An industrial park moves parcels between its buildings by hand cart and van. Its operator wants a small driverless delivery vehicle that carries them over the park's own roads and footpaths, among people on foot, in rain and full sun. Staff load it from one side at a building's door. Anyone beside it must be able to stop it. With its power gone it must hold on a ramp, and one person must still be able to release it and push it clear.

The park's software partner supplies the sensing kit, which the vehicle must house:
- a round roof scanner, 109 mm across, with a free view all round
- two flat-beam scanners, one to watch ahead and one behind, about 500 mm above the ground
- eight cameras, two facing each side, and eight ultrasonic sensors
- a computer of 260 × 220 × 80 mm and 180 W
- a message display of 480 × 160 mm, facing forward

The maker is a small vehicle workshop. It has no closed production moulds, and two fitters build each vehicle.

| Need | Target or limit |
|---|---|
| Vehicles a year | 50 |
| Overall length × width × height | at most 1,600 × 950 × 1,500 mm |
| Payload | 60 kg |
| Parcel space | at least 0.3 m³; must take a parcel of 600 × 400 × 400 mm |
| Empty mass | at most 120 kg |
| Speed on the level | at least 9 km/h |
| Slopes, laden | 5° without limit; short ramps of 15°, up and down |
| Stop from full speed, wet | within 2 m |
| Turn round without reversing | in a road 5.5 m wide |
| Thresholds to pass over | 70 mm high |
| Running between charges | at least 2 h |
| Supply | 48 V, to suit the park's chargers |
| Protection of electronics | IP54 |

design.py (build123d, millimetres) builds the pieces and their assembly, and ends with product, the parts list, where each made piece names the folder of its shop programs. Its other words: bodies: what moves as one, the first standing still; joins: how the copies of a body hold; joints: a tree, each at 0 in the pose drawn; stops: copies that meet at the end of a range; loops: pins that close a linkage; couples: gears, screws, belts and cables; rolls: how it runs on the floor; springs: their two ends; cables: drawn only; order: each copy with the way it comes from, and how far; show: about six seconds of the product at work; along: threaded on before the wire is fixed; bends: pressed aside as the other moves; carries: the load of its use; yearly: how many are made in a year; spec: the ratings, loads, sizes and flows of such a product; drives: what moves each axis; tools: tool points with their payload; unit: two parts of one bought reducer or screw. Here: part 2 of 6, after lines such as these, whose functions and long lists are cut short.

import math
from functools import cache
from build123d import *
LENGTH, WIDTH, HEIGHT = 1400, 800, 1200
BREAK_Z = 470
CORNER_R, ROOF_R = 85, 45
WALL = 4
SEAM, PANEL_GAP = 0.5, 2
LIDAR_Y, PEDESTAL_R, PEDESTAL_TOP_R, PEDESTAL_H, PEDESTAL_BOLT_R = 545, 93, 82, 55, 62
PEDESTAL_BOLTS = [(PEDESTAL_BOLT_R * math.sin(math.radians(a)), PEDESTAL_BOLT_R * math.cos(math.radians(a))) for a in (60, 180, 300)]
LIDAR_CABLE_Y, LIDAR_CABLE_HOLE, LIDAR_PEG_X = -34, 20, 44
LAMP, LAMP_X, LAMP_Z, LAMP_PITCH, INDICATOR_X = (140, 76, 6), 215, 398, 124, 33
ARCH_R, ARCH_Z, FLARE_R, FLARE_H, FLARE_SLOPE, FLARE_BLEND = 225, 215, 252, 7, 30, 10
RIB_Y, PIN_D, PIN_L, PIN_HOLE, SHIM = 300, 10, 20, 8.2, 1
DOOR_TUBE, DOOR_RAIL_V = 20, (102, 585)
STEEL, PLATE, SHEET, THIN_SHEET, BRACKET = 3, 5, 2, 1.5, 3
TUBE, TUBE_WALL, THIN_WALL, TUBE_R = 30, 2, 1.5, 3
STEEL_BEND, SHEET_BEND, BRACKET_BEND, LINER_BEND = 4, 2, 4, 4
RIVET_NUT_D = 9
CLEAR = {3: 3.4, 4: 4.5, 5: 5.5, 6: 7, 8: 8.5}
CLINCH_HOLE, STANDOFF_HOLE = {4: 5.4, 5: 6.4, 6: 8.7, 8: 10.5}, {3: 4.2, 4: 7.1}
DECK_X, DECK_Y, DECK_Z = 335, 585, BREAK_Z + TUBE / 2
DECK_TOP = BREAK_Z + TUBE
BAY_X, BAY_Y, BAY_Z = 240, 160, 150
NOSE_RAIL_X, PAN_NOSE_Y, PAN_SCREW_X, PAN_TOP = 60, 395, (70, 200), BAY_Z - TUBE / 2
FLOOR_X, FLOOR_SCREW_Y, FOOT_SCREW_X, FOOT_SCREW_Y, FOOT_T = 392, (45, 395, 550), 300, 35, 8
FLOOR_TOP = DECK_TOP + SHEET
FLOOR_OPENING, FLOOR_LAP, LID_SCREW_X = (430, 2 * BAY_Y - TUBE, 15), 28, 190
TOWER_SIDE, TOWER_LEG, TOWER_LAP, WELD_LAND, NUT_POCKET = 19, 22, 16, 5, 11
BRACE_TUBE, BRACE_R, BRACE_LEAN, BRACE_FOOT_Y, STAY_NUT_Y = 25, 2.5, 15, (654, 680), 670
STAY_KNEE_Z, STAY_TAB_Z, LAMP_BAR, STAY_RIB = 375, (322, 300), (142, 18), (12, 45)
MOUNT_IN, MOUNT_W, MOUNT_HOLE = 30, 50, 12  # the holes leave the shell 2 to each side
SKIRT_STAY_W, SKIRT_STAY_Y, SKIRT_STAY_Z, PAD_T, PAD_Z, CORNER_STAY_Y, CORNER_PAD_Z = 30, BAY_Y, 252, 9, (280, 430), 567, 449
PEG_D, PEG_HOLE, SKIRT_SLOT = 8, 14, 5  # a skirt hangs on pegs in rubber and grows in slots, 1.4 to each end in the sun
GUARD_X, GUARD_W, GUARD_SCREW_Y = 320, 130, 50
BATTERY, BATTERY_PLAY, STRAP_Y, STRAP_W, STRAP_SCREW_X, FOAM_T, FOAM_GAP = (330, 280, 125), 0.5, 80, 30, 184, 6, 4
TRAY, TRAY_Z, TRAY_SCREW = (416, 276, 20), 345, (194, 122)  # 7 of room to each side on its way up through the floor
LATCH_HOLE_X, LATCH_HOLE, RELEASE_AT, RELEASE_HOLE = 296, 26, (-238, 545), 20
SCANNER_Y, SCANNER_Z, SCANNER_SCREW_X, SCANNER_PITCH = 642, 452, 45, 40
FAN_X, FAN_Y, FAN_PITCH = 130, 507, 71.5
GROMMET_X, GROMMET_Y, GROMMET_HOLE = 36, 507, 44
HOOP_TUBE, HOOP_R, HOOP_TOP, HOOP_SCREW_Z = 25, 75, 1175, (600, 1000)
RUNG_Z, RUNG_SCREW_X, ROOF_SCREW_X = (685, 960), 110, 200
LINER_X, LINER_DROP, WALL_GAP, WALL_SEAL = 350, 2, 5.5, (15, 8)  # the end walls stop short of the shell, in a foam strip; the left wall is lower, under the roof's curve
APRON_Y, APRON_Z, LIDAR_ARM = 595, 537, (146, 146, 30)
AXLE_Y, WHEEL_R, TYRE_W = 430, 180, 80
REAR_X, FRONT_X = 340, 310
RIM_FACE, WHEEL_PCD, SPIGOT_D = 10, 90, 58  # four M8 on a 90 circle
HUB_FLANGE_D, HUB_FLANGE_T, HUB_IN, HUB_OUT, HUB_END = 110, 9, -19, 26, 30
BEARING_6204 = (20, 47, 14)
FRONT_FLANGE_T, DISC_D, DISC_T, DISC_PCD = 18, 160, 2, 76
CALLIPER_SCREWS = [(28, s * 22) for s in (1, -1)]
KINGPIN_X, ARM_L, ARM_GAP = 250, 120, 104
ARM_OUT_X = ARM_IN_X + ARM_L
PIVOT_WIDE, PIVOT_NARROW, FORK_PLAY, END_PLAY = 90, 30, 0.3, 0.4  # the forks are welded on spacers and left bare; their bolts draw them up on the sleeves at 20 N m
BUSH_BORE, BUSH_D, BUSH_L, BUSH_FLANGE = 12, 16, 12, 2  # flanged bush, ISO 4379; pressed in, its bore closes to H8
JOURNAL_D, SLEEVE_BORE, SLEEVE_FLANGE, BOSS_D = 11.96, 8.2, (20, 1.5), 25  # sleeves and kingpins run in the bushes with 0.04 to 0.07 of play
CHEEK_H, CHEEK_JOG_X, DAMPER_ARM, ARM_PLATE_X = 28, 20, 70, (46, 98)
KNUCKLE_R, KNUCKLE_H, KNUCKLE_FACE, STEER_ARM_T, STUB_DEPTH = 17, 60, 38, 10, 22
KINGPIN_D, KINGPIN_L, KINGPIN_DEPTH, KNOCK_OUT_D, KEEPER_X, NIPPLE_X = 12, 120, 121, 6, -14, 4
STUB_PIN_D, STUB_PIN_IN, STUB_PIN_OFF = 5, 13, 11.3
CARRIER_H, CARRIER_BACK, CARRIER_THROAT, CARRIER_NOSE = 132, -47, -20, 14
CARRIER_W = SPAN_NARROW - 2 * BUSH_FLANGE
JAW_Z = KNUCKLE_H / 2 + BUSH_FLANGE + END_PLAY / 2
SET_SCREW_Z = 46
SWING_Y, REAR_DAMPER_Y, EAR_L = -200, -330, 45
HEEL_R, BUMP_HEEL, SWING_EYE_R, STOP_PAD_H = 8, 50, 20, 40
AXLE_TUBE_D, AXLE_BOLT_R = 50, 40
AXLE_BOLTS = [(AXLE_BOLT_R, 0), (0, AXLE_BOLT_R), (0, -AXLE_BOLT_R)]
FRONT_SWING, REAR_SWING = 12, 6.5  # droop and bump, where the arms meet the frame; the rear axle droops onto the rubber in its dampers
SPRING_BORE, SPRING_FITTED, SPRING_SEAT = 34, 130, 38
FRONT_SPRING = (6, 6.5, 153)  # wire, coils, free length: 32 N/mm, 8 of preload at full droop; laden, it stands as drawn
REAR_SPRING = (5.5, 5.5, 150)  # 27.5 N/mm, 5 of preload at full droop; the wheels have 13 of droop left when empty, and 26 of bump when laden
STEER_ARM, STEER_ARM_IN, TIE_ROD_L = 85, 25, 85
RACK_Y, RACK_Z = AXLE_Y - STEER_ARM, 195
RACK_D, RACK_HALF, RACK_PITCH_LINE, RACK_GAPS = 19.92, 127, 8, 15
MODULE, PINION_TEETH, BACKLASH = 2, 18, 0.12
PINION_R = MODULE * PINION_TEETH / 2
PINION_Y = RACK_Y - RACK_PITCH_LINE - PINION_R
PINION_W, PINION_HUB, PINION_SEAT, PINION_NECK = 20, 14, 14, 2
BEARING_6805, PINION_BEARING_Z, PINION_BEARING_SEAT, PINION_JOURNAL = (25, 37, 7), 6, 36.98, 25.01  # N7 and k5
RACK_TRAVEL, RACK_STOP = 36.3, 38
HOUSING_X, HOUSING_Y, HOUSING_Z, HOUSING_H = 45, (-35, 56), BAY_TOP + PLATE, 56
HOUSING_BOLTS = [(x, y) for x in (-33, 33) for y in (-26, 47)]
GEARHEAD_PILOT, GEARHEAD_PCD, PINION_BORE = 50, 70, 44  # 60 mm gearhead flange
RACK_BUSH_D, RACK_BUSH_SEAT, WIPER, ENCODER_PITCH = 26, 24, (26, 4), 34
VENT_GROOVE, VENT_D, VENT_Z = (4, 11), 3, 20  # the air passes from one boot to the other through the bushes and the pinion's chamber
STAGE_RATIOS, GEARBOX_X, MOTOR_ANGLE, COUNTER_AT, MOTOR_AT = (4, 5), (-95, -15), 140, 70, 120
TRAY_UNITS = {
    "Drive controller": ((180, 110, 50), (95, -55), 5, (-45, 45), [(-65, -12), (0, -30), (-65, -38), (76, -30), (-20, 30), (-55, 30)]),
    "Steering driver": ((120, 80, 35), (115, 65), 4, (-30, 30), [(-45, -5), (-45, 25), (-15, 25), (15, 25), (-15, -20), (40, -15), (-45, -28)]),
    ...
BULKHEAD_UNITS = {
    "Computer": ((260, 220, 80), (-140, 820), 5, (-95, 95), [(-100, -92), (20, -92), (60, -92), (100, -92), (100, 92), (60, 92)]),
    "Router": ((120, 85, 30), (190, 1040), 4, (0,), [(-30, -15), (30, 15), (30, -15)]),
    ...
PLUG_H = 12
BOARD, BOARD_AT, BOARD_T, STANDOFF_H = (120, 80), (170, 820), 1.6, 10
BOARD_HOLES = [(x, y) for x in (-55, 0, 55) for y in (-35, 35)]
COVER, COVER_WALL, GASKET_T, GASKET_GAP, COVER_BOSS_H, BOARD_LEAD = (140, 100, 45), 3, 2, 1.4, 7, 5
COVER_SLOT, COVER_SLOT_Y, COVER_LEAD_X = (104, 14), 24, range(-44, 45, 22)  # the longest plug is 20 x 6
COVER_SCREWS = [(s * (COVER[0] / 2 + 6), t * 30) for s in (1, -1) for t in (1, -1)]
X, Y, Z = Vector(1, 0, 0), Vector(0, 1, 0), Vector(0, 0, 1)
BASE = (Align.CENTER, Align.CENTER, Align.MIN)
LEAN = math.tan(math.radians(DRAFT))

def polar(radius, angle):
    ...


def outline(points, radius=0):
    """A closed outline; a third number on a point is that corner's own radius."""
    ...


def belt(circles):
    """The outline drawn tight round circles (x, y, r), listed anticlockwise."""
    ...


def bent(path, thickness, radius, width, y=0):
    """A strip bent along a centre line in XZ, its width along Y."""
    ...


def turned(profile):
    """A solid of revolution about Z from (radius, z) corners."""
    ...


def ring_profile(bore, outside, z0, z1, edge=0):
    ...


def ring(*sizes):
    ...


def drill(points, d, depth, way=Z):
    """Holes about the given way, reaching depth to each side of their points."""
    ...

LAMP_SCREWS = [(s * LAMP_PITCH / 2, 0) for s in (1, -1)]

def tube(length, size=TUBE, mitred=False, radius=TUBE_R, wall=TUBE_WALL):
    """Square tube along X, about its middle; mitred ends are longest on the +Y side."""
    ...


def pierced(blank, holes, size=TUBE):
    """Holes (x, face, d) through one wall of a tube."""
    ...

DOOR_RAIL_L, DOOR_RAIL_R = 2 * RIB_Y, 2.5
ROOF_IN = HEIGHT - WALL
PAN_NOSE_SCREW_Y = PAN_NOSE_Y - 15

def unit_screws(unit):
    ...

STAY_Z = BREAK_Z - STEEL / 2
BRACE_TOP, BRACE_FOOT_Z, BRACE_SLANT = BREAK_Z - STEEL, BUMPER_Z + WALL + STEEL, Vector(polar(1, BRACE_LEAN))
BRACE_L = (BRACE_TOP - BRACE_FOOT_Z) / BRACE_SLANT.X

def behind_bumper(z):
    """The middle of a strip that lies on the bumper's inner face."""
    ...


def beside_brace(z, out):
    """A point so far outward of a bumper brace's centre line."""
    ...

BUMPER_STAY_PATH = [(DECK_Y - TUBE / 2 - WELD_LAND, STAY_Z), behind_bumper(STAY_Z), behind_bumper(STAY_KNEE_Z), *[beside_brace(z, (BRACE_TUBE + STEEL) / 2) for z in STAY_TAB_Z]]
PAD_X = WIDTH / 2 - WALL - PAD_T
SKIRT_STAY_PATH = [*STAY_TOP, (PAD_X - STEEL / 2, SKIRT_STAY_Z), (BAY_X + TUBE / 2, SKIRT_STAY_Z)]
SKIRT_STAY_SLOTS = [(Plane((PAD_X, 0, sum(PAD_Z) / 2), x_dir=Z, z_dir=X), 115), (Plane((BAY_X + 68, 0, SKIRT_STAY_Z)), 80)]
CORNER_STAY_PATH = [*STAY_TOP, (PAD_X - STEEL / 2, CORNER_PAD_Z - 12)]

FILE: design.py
def make_bumper_stay():
    """Runs from the end rail under a bracket of the shell, down behind the lamp, and back to the brace; the lamp is screwed to its cross bar."""
    strip = bent(BUMPER_STAY_PATH, STEEL, STEEL_BEND, LAMP_BAR[0] + 10)
    lamp = Plane((behind_bumper(LAMP_Z)[0], 0, LAMP_Z), x_dir=Y, z_dir=(1, 0, -LEAN))
    with BuildPart() as stay:
        add(strip)
        with BuildSketch(lamp):
            Rectangle(BRACE_TUBE, BREAK_Z)
            RectangleRounded(*LAMP_BAR, 6)
        extrude(amount=LENGTH / 4, both=True, mode=Mode.INTERSECT)
        drill([(LENGTH / 2 - WALL - MOUNT_IN, 0, STAY_Z)], MOUNT_HOLE, 5)
        drill([lamp.origin], 10, 5, lamp.z_dir)
        drill([lamp.from_local_coords(p) for p in LAMP_SCREWS], CLINCH_HOLE[4], 5, lamp.z_dir)
    return stay.part


def make_bumper_brace():
    """Leans from the end rail down to the bumper's lower edge, and takes a kerb there with 1.5 times the drive's push; both ends lie level."""
    blank = tube(BRACE_L + BRACE_TUBE, BRACE_TUBE, radius=BRACE_R, wall=THIN_WALL)
    with BuildPart() as brace:
        add(blank)
        for s in (1, -1):
            split(bisect_by=Plane((s * BRACE_L / 2, 0, 0), z_dir=(-s * BRACE_SLANT.X, s * BRACE_SLANT.Y, 0)))
    return brace.part


def make_brace_foot():
    """Carries the nut for the bumper's floor, and leaves the brace a slot to drain by."""
    with BuildPart() as foot:
        with BuildSketch():
            with Locations((sum(BRACE_FOOT_Y) / 2 - STAY_NUT_Y, 0)):
                RectangleRounded(BRACE_FOOT_Y[1] - BRACE_FOOT_Y[0], BRACE_TUBE + 2 * WELD_LAND, 3)
        extrude(amount=STEEL)
        Hole(CLINCH_HOLE[6] / 2)
    return foot.part


def make_stay_rib():
    """Forks the end rail beside a brace, and keeps the rail's section square under the brace's moment; y is the height."""
    (prong, tail), slot, top = STAY_RIB, (TUBE + FORK_PLAY) / 2, DECK_TOP - WELD_LAND
    fork = lambda s: [(DECK_Y + s * (slot + prong), BRACE_TOP, 10), (DECK_Y + s * (slot + prong / 2), top, 3), (DECK_Y + s * slot, top, 1), (DECK_Y + s * slot, BREAK_Z, 0)]
    relief = (*beside_brace(CORNER_PAD_Z + 3, -BRACE_TUBE / 2), 8)  # lets the skirt's screw and its driver past
    plate = outline([relief] + [(*beside_brace(BRACE_TOP - tail, s * (BRACE_TUBE / 2 - WELD_LAND)), 5) for s in (-1, 1)] + fork(1) + fork(-1)[::-1])
    with BuildPart() as rib:
        extrude(plate, amount=STEEL)
    return rib.part


def make_skirt_stay():
    """Runs from the side rail down behind the skirt and back to the post; the body bolt and its driver pass through its lower leg."""
    strip = bent(SKIRT_STAY_PATH, STEEL, STEEL_BEND, SKIRT_STAY_W)
    with BuildPart() as stay:
        add(strip)
        for z, d in ((STAY_Z, MOUNT_HOLE), (SKIRT_STAY_Z, 19)):
            drill([(WIDTH / 2 - WALL - MOUNT_IN, 0, z)], d, 5)
        drill([(PAD_X, 0, z) for z in PAD_Z], PEG_HOLE, 5, X)
        for leg, length in SKIRT_STAY_SLOTS:
            with BuildSketch(leg):
                SlotOverall(length, PEG_HOLE)
            extrude(amount=5, both=True, mode=Mode.SUBTRACT)
    return stay.part


def make_corner_stay():
    strip = bent(CORNER_STAY_PATH, STEEL, STEEL_BEND, SKIRT_STAY_W - 6)
    with BuildPart() as stay:
        add(strip)
        with BuildSketch(Plane.YZ.offset(PAD_X)):
            with Locations((0, CORNER_PAD_Z)):
                SlotCenterToCenter(SKIRT_SLOT, CLEAR[6])
        extrude(amount=-STEEL, mode=Mode.SUBTRACT)
    return stay.part


# ---------------------------------------------------------------- panels and trays

CROSS_RAIL_Y = (BAY_Y, -BAY_Y, REAR_DAMPER_Y)
FLOOR_SCREWS = [(s * x, y) for s in (1, -1) for x, ys in ((DECK_X, [t * y for t in (1, -1) for y in FLOOR_SCREW_Y]), (FOOT_SCREW_X, (DECK_Y, AXLE_Y, -DECK_Y)), (LID_SCREW_X, CROSS_RAIL_Y)) for y in ys]
LATCH_SCREWS = [(DECK_X, s * FLOOR_SCREW_Y[0]) for s in (1, -1)]
LID_SCREWS = [(s * LID_SCREW_X, t * BAY_Y) for s in (1, -1) for t in (1, -1)]
FOOT_HOLES_XY = [(FOOT_SCREW_X, 0), (DECK_X, FOOT_SCREW_Y)]
FOOT_SCREWS = [(s * x, y0 + t * y) for y0, t in ((AXLE_Y, -1), (-DECK_Y, 1)) for s in (1, -1) for x, y in FOOT_HOLES_XY]
FAN_HOLES = [(s * FAN_PITCH / 2, t * FAN_PITCH / 2) for s in (1, -1) for t in (1, -1)]


def make_floor():
    with BuildPart() as floor:
        with BuildSketch():
            RectangleRounded(2 * FLOOR_X, 2 * DECK_Y + TUBE, 10)
            with Locations(*[(s * FLOOR_X, t * SKIRT_STAY_Y) for s in (1, -1) for t in (1, -1)]):
                RectangleRounded(2 * (FLOOR_X - DECK_X) - TUBE, MOUNT_W + 8, 4, mode=Mode.SUBTRACT)
            RectangleRounded(*FLOOR_OPENING, mode=Mode.SUBTRACT)
        extrude(amount=SHEET)
        drill(FLOOR_SCREWS, CLEAR[6], 5)
        drill([(s * FAN_X, FAN_Y) for s in (1, -1)], 74, 5)
        drill([(s * FAN_X + x, FAN_Y + y) for s in (1, -1) for x, y in FAN_HOLES], CLEAR[4], 5)
        drill([(s * GROMMET_X, GROMMET_Y) for s in (1, -1)], GROMMET_HOLE, 5)
        drill([(LATCH_HOLE_X, 0)], LATCH_HOLE, 5)
        drill([RELEASE_AT], RELEASE_HOLE, 5)
    return floor.part


def make_floor_lid():
    """Covers the fuses, the contactor and the motor drivers."""
    w, h, r = FLOOR_OPENING
    with BuildPart() as lid:
        with BuildSketch():
            RectangleRounded(w + 2 * FLOOR_LAP, h + 2 * FLOOR_LAP, r)
        extrude(amount=SHEET)
        drill(LID_SCREWS, CLEAR[6], 5)
    return lid.part


PAN_SCREWS = [(s * x, t * BAY_Y) for s in (1, -1) for t in (1, -1) for x in PAN_SCREW_X] + [(s * NOSE_RAIL_X, PAN_NOSE_SCREW_Y) for s in (1, -1)]
STRAP_SCREWS = [(s * STRAP_SCREW_X, t * STRAP_Y) for t in (1, -1) for s in (1, -1)]


def make_belly_pan():
    """Carries the battery, which drops out of the frame with it."""
    x, y, nose = BAY_X + TUBE / 2, BAY_Y + TUBE / 2, NOSE_RAIL_X + TUBE / 2
    plan = outline([(-x, -y), (x, -y), (x, y), (nose, y), (nose, PAN_NOSE_Y), (-nose, PAN_NOSE_Y), (-nose, y), (-x, y)], 8)
    with BuildPart() as pan:
        extrude(plan, amount=SHEET)
        drill(PAN_SCREWS + STRAP_SCREWS, CLEAR[6], 5)
    return pan.part


STRAP_LEG_X, STRAP_END_X = BATTERY[0] / 2 + BATTERY_PLAY + SHEET / 2, STRAP_SCREW_X + 12
BATTERY_TRAY_PATH = [(s * (BATTERY[1] / 2 + BATTERY_PLAY + SHEET / 2), z) for s, z in ((-1, 22), (-1, SHEET / 2), (1, SHEET / 2), (1, 22))]
STRAP_PATH = [(s * x, z) for s in (-1, 1) for x, z in ((STRAP_END_X, SHEET / 2), (STRAP_LEG_X, SHEET / 2), (STRAP_LEG_X, BATTERY[2] + FOAM_GAP + SHEET / 2))[::-s]]
POWER_TRAY_PATH = [(s * (TRAY[1] - SHEET) / 2, z) for s, z in ((-1, TRAY[2]), (-1, SHEET / 2), (1, SHEET / 2), (1, TRAY[2]))]
TRAY_SCREWS = [(s * TRAY_SCREW[0], t * TRAY_SCREW[1]) for t in (1, -1) for s in (1, -1)]
GUARD_TOP = BREAK_Z - THIN_SHEET / 2
MUDGUARD_PATH = [(-ARCH_R, ARCH_Z), (-ARCH_R, GUARD_TOP - ARCH_R + 75), (-75, GUARD_TOP), (75, GUARD_TOP), (200, GUARD_TOP - 125)]
SCANNER_PATH = [(DECK_Y + TUBE / 2 + BRACKET / 2, DECK_TOP - 2), (DECK_Y + TUBE / 2 + BRACKET / 2, SCANNER_Z - BRACKET / 2), (SCANNER_Y + 30, SCANNER_Z - BRACKET / 2)]


def make_battery_tray():
    """Its x runs along the vehicle."""
    strip = bent(BATTERY_TRAY_PATH, SHEET, SHEET_BEND, 2 * STRAP_END_X)
    with BuildPart() as tray:
        add(strip)
        with BuildSketch():
            RectangleRounded(BATTERY[1] - 50, BATTERY[0] - 50, 20)
        extrude(amount=SHEET, mode=Mode.SUBTRACT)
        drill([(y, x) for x, y in STRAP_SCREWS], CLEAR[6], 5)
    return tray.part


def make_battery_strap():
    strip = bent(STRAP_PATH, SHEET, SHEET_BEND, STRAP_W)
    with BuildPart() as strap:
        add(strip)
        drill([(s * STRAP_SCREW_X, 0) for s in (1, -1)], CLINCH_HOLE[6], 5)
    return strap.part


def make_power_tray():
    """Heat plate for the motor drivers; its x runs along the vehicle. Its units and the tray itself are unscrewed from above."""
    strip = bent(POWER_TRAY_PATH, SHEET, SHEET_BEND, TRAY[0])
    with BuildPart() as tray:
        add(strip)
        drill([(y, -x) for x, y in TRAY_SCREWS], CLEAR[8], 5)
        for unit in TRAY_UNITS.values():
            drill([(y, -x) for x, y in unit_screws(unit)], CLINCH_HOLE[unit[2]], 5)
    return tray.part


def make_mudguard():
    strip = bent(MUDGUARD_PATH, THIN_SHEET, SHEET_BEND, GUARD_W)
    with BuildPart() as guard:
        add(strip)
        drill([(t * GUARD_SCREW_Y, s * (DECK_X - GUARD_X), GUARD_TOP) for s in (1, -1) for t in (1, -1)], CLEAR[6], 5)
    return guard.part


def make_scanner_bracket():
    strip = bent(SCANNER_PATH, BRACKET, BRACKET_BEND, 2 * SCANNER_SCREW_X + 26)
    with BuildPart() as bracket:
        add(strip)
        with BuildSketch(Plane.YZ.offset(DECK_Y + TUBE / 2)):
            with Locations(*[(s * SCANNER_SCREW_X, DECK_Z) for s in (1, -1)]):
                SlotCenterToCenter(4, CLEAR[6], rotation=90)
        extrude(amount=BRACKET, mode=Mode.SUBTRACT)
        drill([(SCANNER_Y, s * SCANNER_PITCH / 2, SCANNER_Z) for s in (1, -1)], CLEAR[4], 5)
        drill([(SCANNER_Y, 0, SCANNER_Z)], 16, 5)
    return bracket.part


HOOP_FOOT_Z, HOOP_CORNER = FLOOR_TOP + FOOT_T, 2.5
LEG_SCREWS, ROOF_SCREWS = [(s * DECK_X, z) for s in (1, -1) for z in HOOP_SCREW_Z], [(s * ROOF_SCREW_X, HOOP_TOP) for s in (1, -1)]
HOOP_SCREWS, RUNG_SCREWS = LEG_SCREWS + ROOF_SCREWS, [(s * RUNG_SCREW_X, z) for z in RUNG_Z for s in (1, -1)]
CARGO_RAIL_X = LINER_X - SHEET / 2 - DOOR_TUBE / 2
RAIL_SCREWS, RAIL_HEAD_HOLE = [(s * CARGO_RAIL_X, z) for s in (-1, 1) for z in RUNG_Z], 11  # the heads pass the hoop's far wall
RUNG_L, RUNG_HOLES = 2 * DECK_X - HOOP_TUBE, [(s * RUNG_SCREW_X, -Y, RIVET_NUT_D) for s in (1, -1)]


def make_hoop():
    with BuildPart() as hoop:
        with BuildLine(Plane.XZ):
            FilletPolyline((-DECK_X, HOOP_FOOT_Z), (-DECK_X, HOOP_TOP), (DECK_X, HOOP_TOP), (DECK_X, HOOP_FOOT_Z), radius=HOOP_R)
        with BuildSketch(Plane((-DECK_X, 0, HOOP_FOOT_Z))):
            RectangleRounded(HOOP_TUBE, HOOP_TUBE, HOOP_CORNER)
            RectangleRounded(HOOP_TUBE - 2 * TUBE_WALL, HOOP_TUBE - 2 * TUBE_WALL, HOOP_CORNER - TUBE_WALL, mode=Mode.SUBTRACT)
        sweep()
        drill([(x, -HOOP_TUBE / 2, z) for x, z in HOOP_SCREWS], RIVET_NUT_D, TUBE_WALL + 1, Y)
        for side, d in ((-1, CLEAR[6]), (1, RAIL_HEAD_HOLE)):
            drill([(x, side * HOOP_TUBE / 2, z) for x, z in RAIL_SCREWS], d, TUBE_WALL + 1, Y)
    return hoop.part


def make_rung():
    """Backs an end wall of the hold; the computer hangs between the two front ones."""
    return pierced(tube(RUNG_L, DOOR_TUBE, radius=DOOR_RAIL_R, wall=THIN_WALL), RUNG_HOLES, DOOR_TUBE)


LIDAR_ARM_PATH = [(s * (LIDAR_ARM[0] - BRACKET) / 2, -z) for s, z in ((-1, LIDAR_ARM[2]), (-1, BRACKET / 2), (1, BRACKET / 2), (1, LIDAR_ARM[2]))]
LIDAR_ARM_Y = AXLE_Y + HOOP_TUBE / 2


def make_lidar_arm():
    """Stands out from the front hoop under the roof; the pedestal is screwed to it through the shell."""
    strip = bent(LIDAR_ARM_PATH, BRACKET, BRACKET_BEND, LIDAR_ARM[1], LIDAR_ARM_Y + LIDAR_ARM[1] / 2 - LIDAR_Y)
    with BuildPart() as arm:
        add(strip)
        drill(PEDESTAL_BOLTS, CLEAR[6], 5)
        drill([(0, LIDAR_CABLE_Y)], LIDAR_CABLE_HOLE + 10, 5)
    return arm.part


ROOF_BRACKET_PATH = [(BRACKET / 2, HOOP_TOP - 13), (BRACKET / 2, ROOF_IN - BRACKET / 2), (45, ROOF_IN - BRACKET / 2)]


def make_roof_bracket():
    """Ties the roof to the rear hoop; its x runs forward from the liner."""
    strip = bent(ROOF_BRACKET_PATH, BRACKET, BRACKET_BEND, MOUNT_W)
    with BuildPart() as bracket:
        add(strip)
        drill([(0, 0, HOOP_TOP)], 10, 5, X)
    return bracket.part


FOOT_HALF, FOOT_INNER, FOOT_TOE = HOOP_TUBE / 2 + 4, FOOT_SCREW_X - 12, FOOT_SCREW_Y + 12


def make_hoop_foot():
    """One leg lies along the side rail, against parcels that slide into the end wall."""
    half, inner, toe = FOOT_HALF, FOOT_INNER, FOOT_TOE
    plan = outline([(inner, -half), (DECK_X + half, -half), (DECK_X + half, toe), (DECK_X - half, toe), (DECK_X - half, half), (inner, half)], 4)
    with BuildPart() as foot:
        extrude(plan, amount=FOOT_T)
        drill(FOOT_HOLES_XY, CLEAR[6], 10)
    return foot.part


BULKHEAD_Y = AXLE_Y - HOOP_TUBE / 2
LINER_REAR_Y, LINER_FRONT_Y = -DECK_Y + HOOP_TUBE / 2, BULKHEAD_Y - SHEET
LINER_PATH = [(WIDTH / 2, LINER_REAR_Y + SHEET / 2), (-LINER_X, LINER_REAR_Y + SHEET / 2), (-LINER_X, LINER_FRONT_Y - SHEET / 2), (-LINER_X + 38, LINER_FRONT_Y - SHEET / 2)]
FOOT_NOTCH = (FOOT_INNER - SEAM, DECK_X + FOOT_HALF + SEAM, HOOP_FOOT_Z + SEAM)


def inside_x(z):
    """The inner face of a flank."""
    return WIDTH / 2 - WALL - LEAN * (z - BREAK_Z)


def shell_section(gap):
    """The room across the shell above the floor, less a gap at the flanks and the roof; y is the height."""
    top, r = ROOF_IN - gap, ROOF_R - WALL - gap
    return outline([(s * (inside_x(z) - gap), z, r * (z == top)) for s, z in ((-1, FLOOR_TOP), (1, FLOOR_TOP), (1, top), (-1, top))])


def make_bulkhead():
    """Front wall of the hold, seen from the nose; y is the height, and the electronics stand on its +z face."""
    wall, (inner, outer, top) = shell_section(WALL_GAP), FOOT_NOTCH
    with BuildPart() as bulkhead:
        with BuildSketch():
            add(wall)
            with Locations(*[(s * (inner + outer) / 2, FLOOR_TOP) for s in (1, -1)]):
                Rectangle(outer - inner, 2 * (top - FLOOR_TOP), mode=Mode.SUBTRACT)
        extrude(amount=SHEET)
        drill(HOOP_SCREWS + RUNG_SCREWS + [(-x, z) for x, z in RAIL_SCREWS[:2]], CLEAR[6], 5)
        for unit in BULKHEAD_UNITS.values():
            drill(unit_screws(unit), CLINCH_HOLE[unit[2]], 5)
        drill([(BOARD_AT[0] + x, BOARD_AT[1] + y) for x, y in BOARD_HOLES], STANDOFF_HOLE[3], 5)
        drill([(BOARD_AT[0] + x, BOARD_AT[1] + y) for x, y in COVER_SCREWS], CLINCH_HOLE[4], 5)
    return bulkhead.part


def make_liner():
    """Rear and left wall of the hold; z runs forward and y downward. Like the bulkhead it stands on the floor, in a bead of sealant that isn't drawn"""
    top, (inner, outer, notch) = ROOF_IN - WALL_GAP, FOOT_NOTCH
    strip = bent(LINER_PATH, SHEET, LINER_BEND, top - FLOOR_TOP, -(FLOOR_TOP + top) / 2)
    edge = outline([(-WIDTH / 2, -FLOOR_TOP), (inside_x(FLOOR_TOP) - WALL_GAP, -FLOOR_TOP), (inside_x(top) - WALL_GAP, -top, ROOF_R - WALL - WALL_GAP),
                    (50 - LINER_X, -top), (40 - LINER_X, LINER_DROP - top), (-WIDTH / 2, LINER_DROP - top)])
    with BuildPart() as liner:
        add(strip)
        extrude(edge, amount=DECK_Y, both=True, mode=Mode.INTERSECT)
        with Locations(*[(s * (inner + outer) / 2, -FLOOR_TOP, y) for s in (1, -1) for y in (-DECK_Y, AXLE_Y)]):
            Box(outer - inner, 2 * (notch - FLOOR_TOP), 2 * (FOOT_TOE + SEAM), mode=Mode.SUBTRACT)
        drill([(x, -z, LINER_REAR_Y) for x, z in HOOP_SCREWS + RUNG_SCREWS + RAIL_SCREWS[:2]] + [(x, -z, LINER_FRONT_Y) for x, z in LEG_SCREWS[2:] + RAIL_SCREWS[:2]], CLEAR[6], 5)
    return liner.part


RAIL_CAP = 4
CARGO_RAIL_L = LINER_FRONT_Y - LINER_REAR_Y - 2 * (SHEET + RAIL_CAP)


def make_cargo_rail():
    """Runs from hoop to hoop, and takes the parcels that lean on the left wall."""
    return tube(CARGO_RAIL_L, DOOR_TUBE, radius=DOOR_RAIL_R, wall=THIN_WALL)


def make_sill():
    """Bonded to the right flank; it lies on the floor, over its edge and the notches for the shell's brackets."""
    edge, wide, narrow = inside_x(FLOOR_TOP + SHEET), DECK_X + 12, FOOT_NOTCH[1] + 3
    half = [(edge, WALL_SEAL[0], 0), (narrow, WALL_SEAL[0], 2), (narrow, FOOT_TOE + 4, 2), (wide, FOOT_TOE + 14, 2)]
    plan = outline([(x, y - DECK_Y, r) for x, y, r in half] + [(x, AXLE_Y - y - 8, r) for x, y, r in half[::-1]])
    with BuildPart() as sill:
        extrude(plan, amount=SHEET)
    return sill.part


APRON_PATH = [(APRON_Y, FLOOR_TOP), (APRON_Y, APRON_Z), (LENGTH / 2, APRON_Z)]


def make_nose_apron():
    """Shuts the nose bay off from the scanner's slit and the road; its x runs along the vehicle."""
    inset = WIDTH / 2 - inside_x(APRON_Z + SHEET / 2)
    strip = bent(APRON_PATH, SHEET, LINER_BEND, WIDTH)
    with BuildPart() as apron:
        add(strip)
        with BuildSketch(Plane.XY.offset(FLOOR_TOP)):
            RectangleRounded(LENGTH - 2 * inset, WIDTH - 2 * inset, CORNER_R - inset)
        extrude(amount=APRON_Z, mode=Mode.INTERSECT)
    return apron.part


def make_controller_board():
    with BuildPart() as board:
        with BuildSketch():
            Rectangle(*BOARD)
        extrude(amount=BOARD_T)
        drill(BOARD_HOLES, 3.2, 5)
    return board.part


def make_board_cover():
    """Stands on its four bosses, which set the squeeze of the foam under its rim. The plugs pass through its two slots, which split strips then close."""
    w, h, top = COVER
    with BuildPart() as cover:
        with BuildSketch(Plane.XY.offset(GASKET_GAP)):
            RectangleRounded(w, h, 8)
        extrude(amount=top - GASKET_GAP)
        fillet(cover.faces().sort_by(Axis.Z)[-1].edges(), 4)
        with Locations(*[(0, y, GASKET_GAP) for y in {y for _, y in COVER_SCREWS}]):
            Box(w + 10, 9, COVER_BOSS_H - GASKET_GAP, align=BASE)
        with Locations(*COVER_SCREWS):
            Cylinder(5.5, COVER_BOSS_H, align=BASE)
        with BuildSketch():
            RectangleRounded(w - 2 * COVER_WALL, h - 2 * COVER_WALL, 8 - COVER_WALL)
        extrude(amount=top - SHEET, mode=Mode.SUBTRACT)
        with BuildSketch():
            with Locations(*[(0, s * COVER_SLOT_Y) for s in (1, -1)]):
                RectangleRounded(*COVER_SLOT, 3)
        extrude(amount=top, mode=Mode.SUBTRACT)
        drill(COVER_SCREWS, CLEAR[4], 10)
    return cover.part


# ---------------------------------------------------------------- suspension and hubs

CHEEK_JOG, CHEEK_EDGE = (PIVOT_WIDE - PIVOT_NARROW) / 2, (CHEEK_H - 1) / 2
CHEEK_PATH = [(x, y + STEEL / 2) for x, y in ((-CHEEK_H / 2, PIVOT_WIDE / 2), (CHEEK_JOG_X, PIVOT_WIDE / 2), (CHEEK_JOG_X + CHEEK_JOG, PIVOT_NARROW / 2), (ARM_L + CHEEK_H / 2, PIVOT_NARROW / 2))]


def make_wishbone_cheek():
    """x runs outward from the inner pivot, z along the pivots."""
    strip = bent(CHEEK_PATH, STEEL, STEEL_BEND, CHEEK_H + 10)
    with BuildPart() as cheek:
        add(strip)
        with BuildSketch():
            with Locations((ARM_L / 2, 0)):
                SlotCenterToCenter(ARM_L, 2 * CHEEK_EDGE)
        extrude(amount=PIVOT_WIDE, mode=Mode.INTERSECT)
        drill([(x, 0) for x in (0, DAMPER_ARM, ARM_L)], CLEAR[8], PIVOT_WIDE)
    return cheek.part


def make_wishbone_web():
    edge = [(x, PIVOT_WIDE / 2 + STEEL / 2 - (x - CHEEK_JOG_X) - STEEL / 2 * math.sqrt(2)) for x in (CHEEK_JOG_X + 4, CHEEK_JOG_X + CHEEK_JOG - 4)]
    plate = outline(edge + [(x, -y) for x, y in edge[::-1]])
    with BuildPart() as web:
        extrude(plate, amount=STEEL)
    return web.part


def make_wishbone_plate():
    """Closes the two cheeks into a channel, from the web to 22 short of the outer pivot."""
    with BuildPart() as plate:
        with BuildSketch():
            with Locations((sum(ARM_PLATE_X) / 2, 0)):
                RectangleRounded(ARM_PLATE_X[1] - ARM_PLATE_X[0], PIVOT_NARROW + 14, 3)
        extrude(amount=STEEL)
    return plate.part


M6_TAP = 12
CARRIER_PIVOTS = [(ARM_OUT_X - KINGPIN_X, s * ARM_GAP / 2) for s in (1, -1)]


def carrier_outline():
    half = [(CARRIER_BACK, CARRIER_H / 2, 14), (CARRIER_NOSE, CARRIER_H / 2, 4), (CARRIER_NOSE, JAW_Z, 1), (CARRIER_THROAT, JAW_Z, 6.5)]
    return outline(half + [(x, -y, r) for x, y, r in half[::-1]])


def make_carrier():
    """Joins the two wishbones and forks the knuckle; y is the kingpin's axis. The pin stands on the floor of its bore, under a keeper washer."""
    section = carrier_outline()
    with BuildPart() as carrier:
        extrude(section, amount=CARRIER_W / 2, both=True)
        for s in (1, -1):
            with Locations(*[Plane((x, y, s * CARRIER_W / 2), z_dir=Z * s) for x, y in CARRIER_PIVOTS]):
                CounterSinkHole(BUSH_D / 2, BUSH_D / 2 + 0.5, CARRIER_W, 90)
        with Locations(Plane((0, CARRIER_H / 2, 0), z_dir=Y)):
            CounterSinkHole(KINGPIN_D / 2, KINGPIN_D / 2 + 0.5, KINGPIN_DEPTH, 90)
        drill([(0, 0, 0)], KNOCK_OUT_D, CARRIER_H, Y)
        drill([(KEEPER_X, CARRIER_H / 2, 0)], 6, M6_TAP + 2, Y)
        drill([(CARRIER_NOSE, s * SET_SCREW_Z, 0) for s in (1, -1)], 6, CARRIER_NOSE, X)
    return carrier.part


def kingpin_profile(d=JOURNAL_D):
    tip = JOURNAL_D / 2 - 0.5
    lead = 3 * (d / 2 - tip)
    return [(0, 0), (tip, 0), (d / 2, lead), (d / 2, KINGPIN_L - lead), (tip, KINGPIN_L), (0, KINGPIN_L)]


def make_kingpin():
    return turned(kingpin_profile())


STEER_BALL = (-STEER_ARM_IN, -STEER_ARM)


def knuckle_block():
    return outline([(-KNUCKLE_R, -KNUCKLE_R, KNUCKLE_R - 1), (KNUCKLE_FACE, -KNUCKLE_R, 2), (KNUCKLE_FACE, KNUCKLE_R, 2), (-KNUCKLE_R, KNUCKLE_R, KNUCKLE_R - 1)])


def knuckle_outline():
    x, y = STEER_BALL
    body, arm = knuckle_block(), outline([(1, -10), (x - 15, y - 7, 10), (x + 7, y - 16, 10), (32, -10)])
    with BuildSketch() as plan:
        add([body, arm])
        roots = plan.vertices().filter_by(lambda v: any(e.distance_to(v) < 0.001 for e in body.edges()) and any(e.distance_to(v) < 0.001 for e in arm.edges()))
        fillet(roots, 6.5)
    return plan.face()


KNUCKLE_TAPS, KNUCKLE_TAP = [*CALLIPER_SCREWS, (NIPPLE_X, 0)], 13


def make_knuckle():
    block, arm = knuckle_block(), knuckle_outline()
    with BuildPart() as knuckle:
        extrude(block, amount=KNUCKLE_H / 2, both=True)
        extrude(arm, amount=STEER_ARM_T / 2, both=True)
        for s in (1, -1):
            with Locations(Plane((0, 0, s * KNUCKLE_H / 2), z_dir=Z * s)):
                CounterSinkHole(BUSH_D / 2, BUSH_D / 2 + 0.5, KNUCKLE_H, 90)
        drill([STEER_BALL], CLEAR[8], 20)
        drill([(KNUCKLE_FACE - STUB_PIN_IN, -STUB_PIN_OFF)], STUB_PIN_D, KNUCKLE_H)
        drill([(x, KNUCKLE_R, z) for x, z in KNUCKLE_TAPS], 6, KNUCKLE_TAP + 2, Y)
        with Locations(Plane((KNUCKLE_FACE, 0, 0), z_dir=X)):
            CounterSinkHole(10, 10.5, STUB_DEPTH + 2, 90)
    return knuckle.part


STUB_ROOT = KINGPIN_X + KNUCKLE_FACE - FRONT_X
STUB_END, STUB_THREAD, STUB_GROOVE, AXLE_WASHER_T = 52, 16, STUB_PIN_D, 5
STUB_PROFILE = [(0, STUB_ROOT - STUB_DEPTH + 1), (9.2, STUB_ROOT - STUB_DEPTH + 1), (10.02, STUB_ROOT - STUB_DEPTH + 3), (10.02, STUB_ROOT), (14, STUB_ROOT), (14, HUB_IN), (10, HUB_IN),
                (10, HUB_OUT - 1.5), (9.5, HUB_OUT - 1), (STUB_THREAD / 2, HUB_OUT - 1), (STUB_THREAD / 2, STUB_END - 1.5), (STUB_THREAD / 2 - 1.5, STUB_END), (0, STUB_END)]


def make_stub_axle():
    """Pressed into the knuckle, any way round; a pin lies along one side of its groove."""
    blank = turned(STUB_PROFILE)
    with BuildPart() as stub:
        add(blank)
        with Locations((0, 0, STUB_ROOT - STUB_PIN_IN)):
            Torus(STUB_PIN_OFF, STUB_GROOVE / 2, mode=Mode.SUBTRACT)
    return stub.part


WHEEL_BOLTS = [polar(WHEEL_PCD / 2, a) for a in range(45, 360, 90)]
DISC_SCREWS = [polar(DISC_PCD / 2, a) for a in range(0, 360, 90)]
HUB_BACK, DISC_SEAT = RIM_FACE - HUB_FLANGE_T, RIM_FACE - FRONT_FLANGE_T
HUB_SCALLOPS, HUB_SCALLOP_D = [polar(70, a) for a in range(0, 360, 90)], 76
SEAT_R = BEARING_6204[1] / 2 - 0.01  # 47 N7


def hub_outside(back):
    return [(HUB_FLANGE_D / 2 - 0.5, back), (HUB_FLANGE_D / 2, back + 0.5), (HUB_FLANGE_D / 2, RIM_FACE - 0.5), (HUB_FLANGE_D / 2 - 0.5, RIM_FACE), (SPIGOT_D / 2, RIM_FACE),
            (SPIGOT_D / 2, HUB_END - 1), (SPIGOT_D / 2 - 1, HUB_END), (SEAT_R + 0.5, HUB_END), (SEAT_R, HUB_END - 0.5)]


FRONT_HUB_PROFILE = [(SEAT_R + 0.5, HUB_IN), (SPIGOT_D / 2 - 1, HUB_IN), (SPIGOT_D / 2, HUB_IN + 1), (SPIGOT_D / 2, DISC_SEAT), *hub_outside(DISC_SEAT), (SEAT_R, HUB_OUT - BEARING_6204[2]),
                     (20.5, HUB_OUT - BEARING_6204[2]), (20.5, HUB_IN + BEARING_6204[2]), (SEAT_R, HUB_IN + BEARING_6204[2]), (SEAT_R, HUB_IN + 0.5)]
REAR_HUB_PROFILE = [(10.5, HUB_IN), (18, HUB_IN), (19, HUB_IN + 1), (19, HUB_BACK), *hub_outside(HUB_BACK), (SEAT_R, HUB_OUT), (10.5, HUB_OUT), (10, HUB_OUT - 0.5), (10, HUB_IN + 0.5)]
HUB_KEYWAY, PINION_KEYWAY = (6, 12.8), (5, 9.3)  # DIN 6885


def make_front_hub():
    blank = turned(FRONT_HUB_PROFILE)
    with BuildPart() as hub:
        add(blank)
        drill(WHEEL_BOLTS, 8, 20)
        drill(DISC_SCREWS, 5, 20)
    return hub.part


def make_brake_disc():
    """Centred on the back of a front hub; the calliper's pads run outside its windows."""
    with BuildPart() as disc:
        with BuildSketch():
            Circle(DISC_D / 2)
            Circle(SPIGOT_D / 2 + 0.1, mode=Mode.SUBTRACT)
            with PolarLocations(WHEEL_PCD / 2 + 2, 4, 45):
                RectangleRounded(22, 40, 10, mode=Mode.SUBTRACT)
        extrude(amount=DISC_T)
        drill(DISC_SCREWS, CLEAR[5], 10)
    return disc.part


def make_rear_hub():
    """Its flange is cut away between the four wheel bolts."""
    blank = turned(REAR_HUB_PROFILE)
    with BuildPart() as hub:
        add(blank)
        drill(WHEEL_BOLTS, 8, 20)
        drill(HUB_SCALLOPS, HUB_SCALLOP_D, 20)
        Box(HUB_KEYWAY[1], HUB_KEYWAY[0], 100, align=(Align.MIN, Align.CENTER, Align.CENTER), mode=Mode.SUBTRACT)
    return hub.part


SPACER_PROFILE = ring_profile(20.2, 27, HUB_IN + BEARING_6204[2], HUB_OUT - BEARING_6204[2], 0.3)


def make_bearing_spacer():
    return turned(SPACER_PROFILE)


def make_trailing_arm():
    """x runs forward from the axle, y upward; in bump the heel over the pivot meets the pad on the post."""
    pivot, eye, reach = Vector(SWING_Y + AXLE_Y, 0), (REAR_DAMPER_Y + AXLE_Y, EAR_L), -SWING_Y - BAY_Y - TUBE / 2 - HEEL_R
    bump = pivot + Vector(reach - PLATE, BUMP_HEEL).rotate(Axis.Z, REAR_SWING)
    plate = belt([(0, 0, AXLE_BOLT_R + 14), (pivot.X, 0, SWING_EYE_R), (bump.X, bump.Y, HEEL_R), (*eye, 15)])
    with BuildPart() as arm:
        with BuildSketch():
            add(plate)
            with Locations((-40, 0)):
                SlotCenterToCenter(80, AXLE_TUBE_D + 1, mode=Mode.SUBTRACT)
        extrude(amount=PLATE)
        drill([pivot], BOSS_D + 0.2, 10)
        drill([eye, *AXLE_BOLTS], CLEAR[8], 10)
        drill([(170, 15)], 48, 10)
    return arm.part


def coil(wire):
    return ring(SPRING_BORE, SPRING_BORE + 2 * wire, 0, SPRING_FITTED)


def make_spring():
    return coil(FRONT_SPRING[0])


def make_rear_spring():
    return coil(REAR_SPRING[0])


# ---------------------------------------------------------------- steering

PRESSURE = math.radians(20)
TOOTH_PITCH = math.pi * MODULE
RACK_TAP = 14
RACK_BLANK = [(0, -RACK_HALF), (RACK_D / 2 - 0.5, -RACK_HALF), (RACK_D / 2, 0.5 - RACK_HALF), (RACK_D / 2, RACK_HALF - 0.5), (RACK_D / 2 - 0.5, RACK_HALF), (0, RACK_HALF)]

def make_rack():
    """Along X; the teeth point to -Y, with a gap in the middle."""
    bar = turned(RACK_BLANK)
    width = lambda rise: TOOTH_PITCH / 4 + rise * math.tan(PRESSURE)
    gap = outline([(s * width(rise), -RACK_PITCH_LINE - rise) for s, rise in ((1, -1.25 * MODULE), (1, MODULE + 0.2), (-1, MODULE + 0.2), (-1, -1.25 * MODULE))])
    with BuildPart() as rack:
        add(bar.rotate(Axis.Y, 90))
        with BuildSketch():
            with GridLocations(TOOTH_PITCH, 1, RACK_GAPS, 1):
                add(gap)
        extrude(amount=RACK_D, both=True, mode=Mode.SUBTRACT)
        drill([(s * RACK_HALF, 0, 0) for s in (1, -1)], 10, RACK_TAP + 4, X)
    return rack.part


JOURNAL_END = -PINION_NECK - BEARING_6805[2]


def pinion_blank(journal=PINION_JOURNAL):
    """The teeth begin at z = 0, over the journal for the lower bearing."""
    top, bore = PINION_W + PINION_HUB, PINION_SEAT / 2
    return [(bore + 0.5, JOURNAL_END), (journal / 2 - 0.8, JOURNAL_END), (journal / 2, JOURNAL_END + 0.8), (journal / 2, 0), (PINION_R + MODULE, 0), (PINION_R + MODULE, PINION_W), (13, PINION_W),
            (13, top - 0.5), (12.5, top), (bore + 0.5, top), (bore, top - 0.5), (bore, JOURNAL_END + 0.5)]


def make_pinion():
    base, root, tip = PINION_R * math.cos(PRESSURE), PINION_R - 1.25 * MODULE, PINION_R + MODULE
    involute = lambda r: math.tan(a := math.acos(min(base / r, 1))) - a
    half = lambda r: math.degrees((TOOTH_PITCH / 2 - BACKLASH) / (2 * PINION_R) + involute(PINION_R) - involute(r))
    radii = [base + (tip + 0.6 - base) * k / 5 for k in range(6)]
    blank = turned(pinion_blank())
    with BuildSketch() as gap:
        with BuildLine():
            flanks = [[polar(r, s * (180 / PINION_TEETH - half(r))) for r in radii] for s in (1, -1)]
            feet = [polar(root, s * (180 / PINION_TEETH - half(base))) for s in (1, -1)]
            for flank in flanks:
                Spline(*flank)
            Polyline(flanks[0][0], *feet, flanks[1][0])
            Line(flanks[0][-1], flanks[1][-1])
        make_face()
    with BuildPart() as pinion:
        add(blank)
        with BuildSketch():
            with PolarLocations(0, PINION_TEETH, 180 / PINION_TEETH):
                add(gap.sketch)
        extrude(amount=PINION_W, mode=Mode.SUBTRACT)
        Box(PINION_KEYWAY[1], PINION_KEYWAY[0], 100, align=(Align.MIN, Align.CENTER, Align.CENTER), mode=Mode.SUBTRACT)
    return pinion.part


GEARHEAD_BOLTS = [polar(GEARHEAD_PCD / 2, a) for a in range(45, 360, 90)]
RACK_IN_HOUSING = (RACK_Y - PINION_Y, RACK_Z - HOUSING_Z)
PILOT_DEPTH, HOUSING_TAP, GEARHEAD_TAP = 4, 11, 10
CHAMBER_DEPTH, SEAT_DEPTH, SEAT_LIP_D = HOUSING_H - PINION_BEARING_Z - BEARING_6805[2], HOUSING_H - PINION_BEARING_Z, 33


def housing_outline():
    return outline([(-HOUSING_X, HOUSING_Y[0]), (HOUSING_X, HOUSING_Y[0]), (HOUSING_X, HOUSING_Y[1]), (-HOUSING_X, HOUSING_Y[1])], 6)


def make_rack_housing():
    """Stands on z = 0 with the pinion on the Z axis; the bearing under the teeth takes two thirds of their load off the gearhead."""
    plan = housing_outline()
    with BuildPart() as housing:
        extrude(plan, amount=HOUSING_H)
        Hole(SEAT_LIP_D / 2)
        drill([(0, 0, HOUSING_H)], PINION_BEARING_SEAT, SEAT_DEPTH)
        drill([(0, 0, HOUSING_H)], PINION_BORE, CHAMBER_DEPTH)
        with Locations((0, 0, HOUSING_H)):
            CounterSinkHole(GEARHEAD_PILOT / 2, GEARHEAD_PILOT / 2 + 0.5, PILOT_DEPTH, 90)
        with Locations(*[Plane((s * HOUSING_X, *RACK_IN_HOUSING), z_dir=X * s) for s in (1, -1)]):
            CounterSinkHole(RACK_BUSH_D / 2, RACK_BUSH_D / 2 + 0.5, HOUSING_X, 90)
        drill([(x, y, HOUSING_H) for x, y in GEARHEAD_BOLTS], 5, GEARHEAD_TAP + 3)
        drill(HOUSING_BOLTS, 6, HOUSING_TAP + 3)
    return housing.part


RACK_BUSH_OUT = RACK_HALF - RACK_STOP - HOUSING_X
RACK_BUSH_PROFILE = [(10.5, -RACK_BUSH_SEAT), (12.3, -RACK_BUSH_SEAT), (RACK_BUSH_D / 2 + 0.03, 1.5 - RACK_BUSH_SEAT), (RACK_BUSH_D / 2 + 0.03, 0), (15, 0), (15, RACK_BUSH_OUT - 0.5),
                     (14.5, RACK_BUSH_OUT), (WIPER[0] / 2, RACK_BUSH_OUT), (WIPER[0] / 2, RACK_BUSH_OUT - WIPER[1]), (10.5, RACK_BUSH_OUT - WIPER[1]),
                     (10, RACK_BUSH_OUT - WIPER[1] - 0.5), (10, 0.5 - RACK_BUSH_SEAT)]


def make_rack_bush():
    """Guides the rack, covers its teeth over the whole stroke, seats the wiper and the boot, and stops the shoulder of the tie rod's socket.
    A hole under the boot's folds and a groove along the top of the bore lead the boot's air past the wiper."""
    blank = turned(RACK_BUSH_PROFILE)
    with BuildPart() as bush:
        add(blank)
        Box(VENT_GROOVE[1], VENT_GROOVE[0], 100, align=(Align.MIN, Align.CENTER, Align.CENTER), mode=Mode.SUBTRACT)
        drill([(BOOT_NECK / 2, 0, VENT_Z)], VENT_D, BOOT_NECK / 2, X)
    return bush.part


# ---------------------------------------------------------------- standard parts

def hexagon(flats, z0, z1):
    with BuildPart() as prism:
        with BuildSketch(Plane.XY.offset(z0)):
            RegularPolygon(flats / 2, 6, major_radius=False)
        extrude(amount=z1 - z0)
    return prism.part


def block(w, h, z0, z1, radius):
    with BuildPart() as solid:
        with BuildSketch(Plane.XY.offset(z0)):
            RectangleRounded(w, h, radius)
        extrude(amount=z1 - z0)
    return solid.part


def joined(*solids, less=()):
    with BuildPart() as part:
        add(solids)
        if less:
            add(less, mode=Mode.SUBTRACT)
    return part.part


def rod(d, z0, z1):
    return turned([(0, z0), (d / 2, z0), (d / 2, z1), (0, z1)])


def shank(d, length):
    return [(0, -length), (d / 2 - 0.1 * d, -length), (d / 2, 0.1 * d - length), (d / 2, 0)]


@cache
def cap_screw(d, length):
    """ISO 4762"""
    head, key = {3: (5.5, 2.5), 4: (7, 3), 5: (8.5, 4), 6: (10, 5), 6.35: (9.5, 4.8), 8: (13, 6)}[d]
    return joined(turned([*shank(d, length), (head / 2, 0), (head / 2, 0.9 * d), (head / 2 - 0.1 * d, d), (0, d)]), less=[hexagon(key, 0.45 * d, d)])


@cache
def button_screw(d, length):
    """ISO 7380"""
    head, key, high = {3: (5.7, 2), 4: (7.6, 2.5), 5: (9.5, 3), 6: (10.5, 4)}[d] + (0.55 * d,)
    return joined(turned([*shank(d, length), (head / 2, 0), (head / 2, 0.3 * high), (0.3 * head, high, d / 4), (0, high)]), less=[hexagon(key, 0.35 * high, high)])


def flanged_screw(d, length):
    """DIN 6921 in M8, ISO 7380-2 in M6"""
    screw, flange, high = {8: (hex_bolt, 18, 2), 6: (button_screw, 13.6, 1.2)}[d]
    return joined(Pos(0, 0, high) * screw(d, length + high), turned([(0, 0), (flange / 2, 0), (flange / 2, high / 2), (0.8 * d, high), (0, high)]))


def hex_bolt(d, length):
    """ISO 4017"""
    return joined(turned([*shank(d, length), (0, 0)]), hexagon(13, 0, 5.3))


@cache
def lock_nut(d):
    """ISO 7040"""
    flats, metal, high = {8: (13, 6.8, 9.2), 16: (24, 14.8, 19.6)}[d]
    return joined(hexagon(flats, 0, metal), turned([(0, metal), (0.47 * flats, metal), (0.4 * flats, high), (0, high)]), less=[rod(d, 0, high)])


def plain_nut(d, flats, high):
    return joined(hexagon(flats, 0, high), less=[rod(d, 0, high)])


def shoulder_screw(length):
    """ISO 7379, shoulder 10 and thread M8"""
    end = length + 0.25
    return joined(turned([(0, -end - 13), (4, -end - 13), (4, -end), (PIN_D / 2, -end), (PIN_D / 2, 0), (8, 0), (8, 7), (0, 7)]), less=[hexagon(5, 3, 7)])


def spring_pin(d, length):
    """ISO 8752"""
    wall = d / 5
    sleeve = turned([(d / 2 - wall, 0), (d / 2 - 0.4, 0), (d / 2, 1.2), (d / 2, length - 1.2), (d / 2 - 0.4, length), (d / 2 - wall, length)])
    return joined(sleeve, less=[Pos(d / 2, 0) * block(d, 0.6, 0, length, 0.1)])


def o_ring(bore, cord):
    with BuildPart() as seal:
        Torus((bore + cord) / 2, cord / 2)
    return seal.part


def set_screw():
    return joined(turned([*shank(6, 8), (0, 0)]), less=[hexagon(3, -3, 0)])


def clinch_nut(d, body, high):
    return turned([(d / 2, -0.9), (CLINCH_HOLE[d] / 2, -0.9), (CLINCH_HOLE[d] / 2, 0), (body / 2, 0), (body / 2, high), (d / 2, high)])


def flanged_bush():
    return turned([(BUSH_BORE / 2, 0), (11, 0), (11, -BUSH_FLANGE), (BUSH_D / 2, -BUSH_FLANGE), (BUSH_D / 2, 0.5 - BUSH_L), (BUSH_D / 2 - 0.5, -BUSH_L), (BUSH_BORE / 2, -BUSH_L)])


def key(width, length):
    """DIN 6885 form A, along Z, standing out along +X from x = 0."""
    with BuildPart() as part:
        with BuildSketch(Plane.YZ):
            SlotOverall(length, width, rotation=90)
        extrude(amount=width)
    return part.part


def plug(x, y, z):
    """A keyed socket with its plug."""
    return Pos(x, y, z) * joined(block(18, 14, 0, PLUG_H, 3), Pos(0, 7, 0) * block(5, 4, 0, PLUG_H - 3, 1))


# ---------------------------------------------------------------- bought units

def tyre():
    """3.00-8"""
    half = [(101.6, 27.5), (109, 27.5), (118, TYRE_W / 2 - 3, 10), (148, TYRE_W / 2 + 1.5, 40), (WHEEL_R - 5, 28, 22), (WHEEL_R, 10, 30)]
    inside = [(101.6, 20), (112, 21), (122, 31, 10), (148, 34, 20), (WHEEL_R - 11, 20, 14)]
    mirrored = lambda row: [(p[0], -p[1], *p[2:]) for p in row]
    casing = turned(half + mirrored(half[::-1]) + mirrored(inside) + inside[::-1])
    return joined(casing, less=[ring(2 * WHEEL_R - 2 * deep, 2 * WHEEL_R + 10, z - 1.5, z + 1.5) for z, deep in ((-18, 5.5), (-6, 3.5), (6, 3.5), (18, 5.5))])


def rim():
    barrel = turned([(97, -24), (103, -31), (108, -31), (108, -27.5), (101.6, -27.5), (101.6, 27.5), (108, 27.5), (108, 31), (103, 32), (95, 28), (97, 14)])
    dish = turned([(SPIGOT_D / 2 + 0.1, RIM_FACE), (58, RIM_FACE), (98, 18), (98, 28), (68, 27), (58, RIM_FACE + 8), (SPIGOT_D / 2 + 0.1, RIM_FACE + 8)])
    window = outline([(*polar(62, -9), 4), (*polar(94, -15), 4), (*polar(95, 0), 30), (*polar(94, 15), 4), (*polar(62, 9), 4)])
    with BuildPart() as wheel:
        add(dish)
        with BuildSketch():
            with PolarLocations(0, 8, 22.5):
                add(window)
        extrude(amount=40, mode=Mode.SUBTRACT)
        add(barrel)
        drill(WHEEL_BOLTS, CLEAR[8], 30)
    return wheel.part


def hub_cap():
    return turned([(SEAT_R - 2, HUB_OUT + 0.5), (SEAT_R + 0.04, HUB_OUT + 0.5), (SEAT_R + 0.04, HUB_END), (27, HUB_END), (27, HUB_END + 2), (22, HUB_END + 4), (19, STUB_END + 4, 6), (0, STUB_END + 4),
                   (0, STUB_END + 2), (17, STUB_END + 2, 4), (20, HUB_END + 2)])


MOTOR_XY, COUNTER_XY = polar(MOTOR_AT, MOTOR_ANGLE), polar(COUNTER_AT, MOTOR_ANGLE)
TUBE_END, ARM_FACE = REAR_X - 28, BAY_X - PLATE / 2
FLANGE_FACE = ARM_FACE - FORK_PLAY / 2
AXLE_BEARING_Z = (TUBE_END - 22, GEARBOX_X[1], GEARBOX_X[0] - 12, 10 - TUBE_END)
GEAR_BEARINGS = [(*COUNTER_XY, GEARBOX_X[0] + 2), (*COUNTER_XY, GEARBOX_X[1] - 9), (*MOTOR_XY, GEARBOX_X[1] - 9), (*MOTOR_XY, 116)]
HUB_KEY_Z, DIFFERENTIAL_Z = 4, -64


def transaxle_case():
    """z runs along the axle, x forward and y upward."""
    outside, inside = belt([(0, 0, 68), (*MOTOR_XY, 58)]), belt([(0, 0, 63), (*MOTOR_XY, 50)])
    with BuildPart() as case:
        extrude(Plane.XY.offset(GEARBOX_X[0]) * outside, amount=GEARBOX_X[1] - GEARBOX_X[0], dir=Z)
        Cylinder(AXLE_TUBE_D / 2, 2 * TUBE_END)
        with Locations(*[(0, 0, s * (FLANGE_FACE - 6)) for s in (1, -1)]):
            Cylinder(AXLE_BOLT_R + 10, 12)
        extrude(Plane.XY.offset(GEARBOX_X[0] + 9) * inside, amount=GEARBOX_X[1] - GEARBOX_X[0] - 18, dir=Z, mode=Mode.SUBTRACT)
        Hole(18)
        drill([(0, 0, z + 6) for z in AXLE_BEARING_Z], 42, 6)
        drill([(0, 0, s * TUBE_END) for s in (1, -1)], 42, 12)
        drill([(x, y, z + 3.5) for x, y, z in GEAR_BEARINGS[:3]], 28, 3.5)
        drill([(*MOTOR_XY, GEARBOX_X[1])], 20, 5)
        drill([(x, y, s * FLANGE_FACE) for s in (1, -1) for x, y in AXLE_BOLTS], 8, 13)
    return case.part
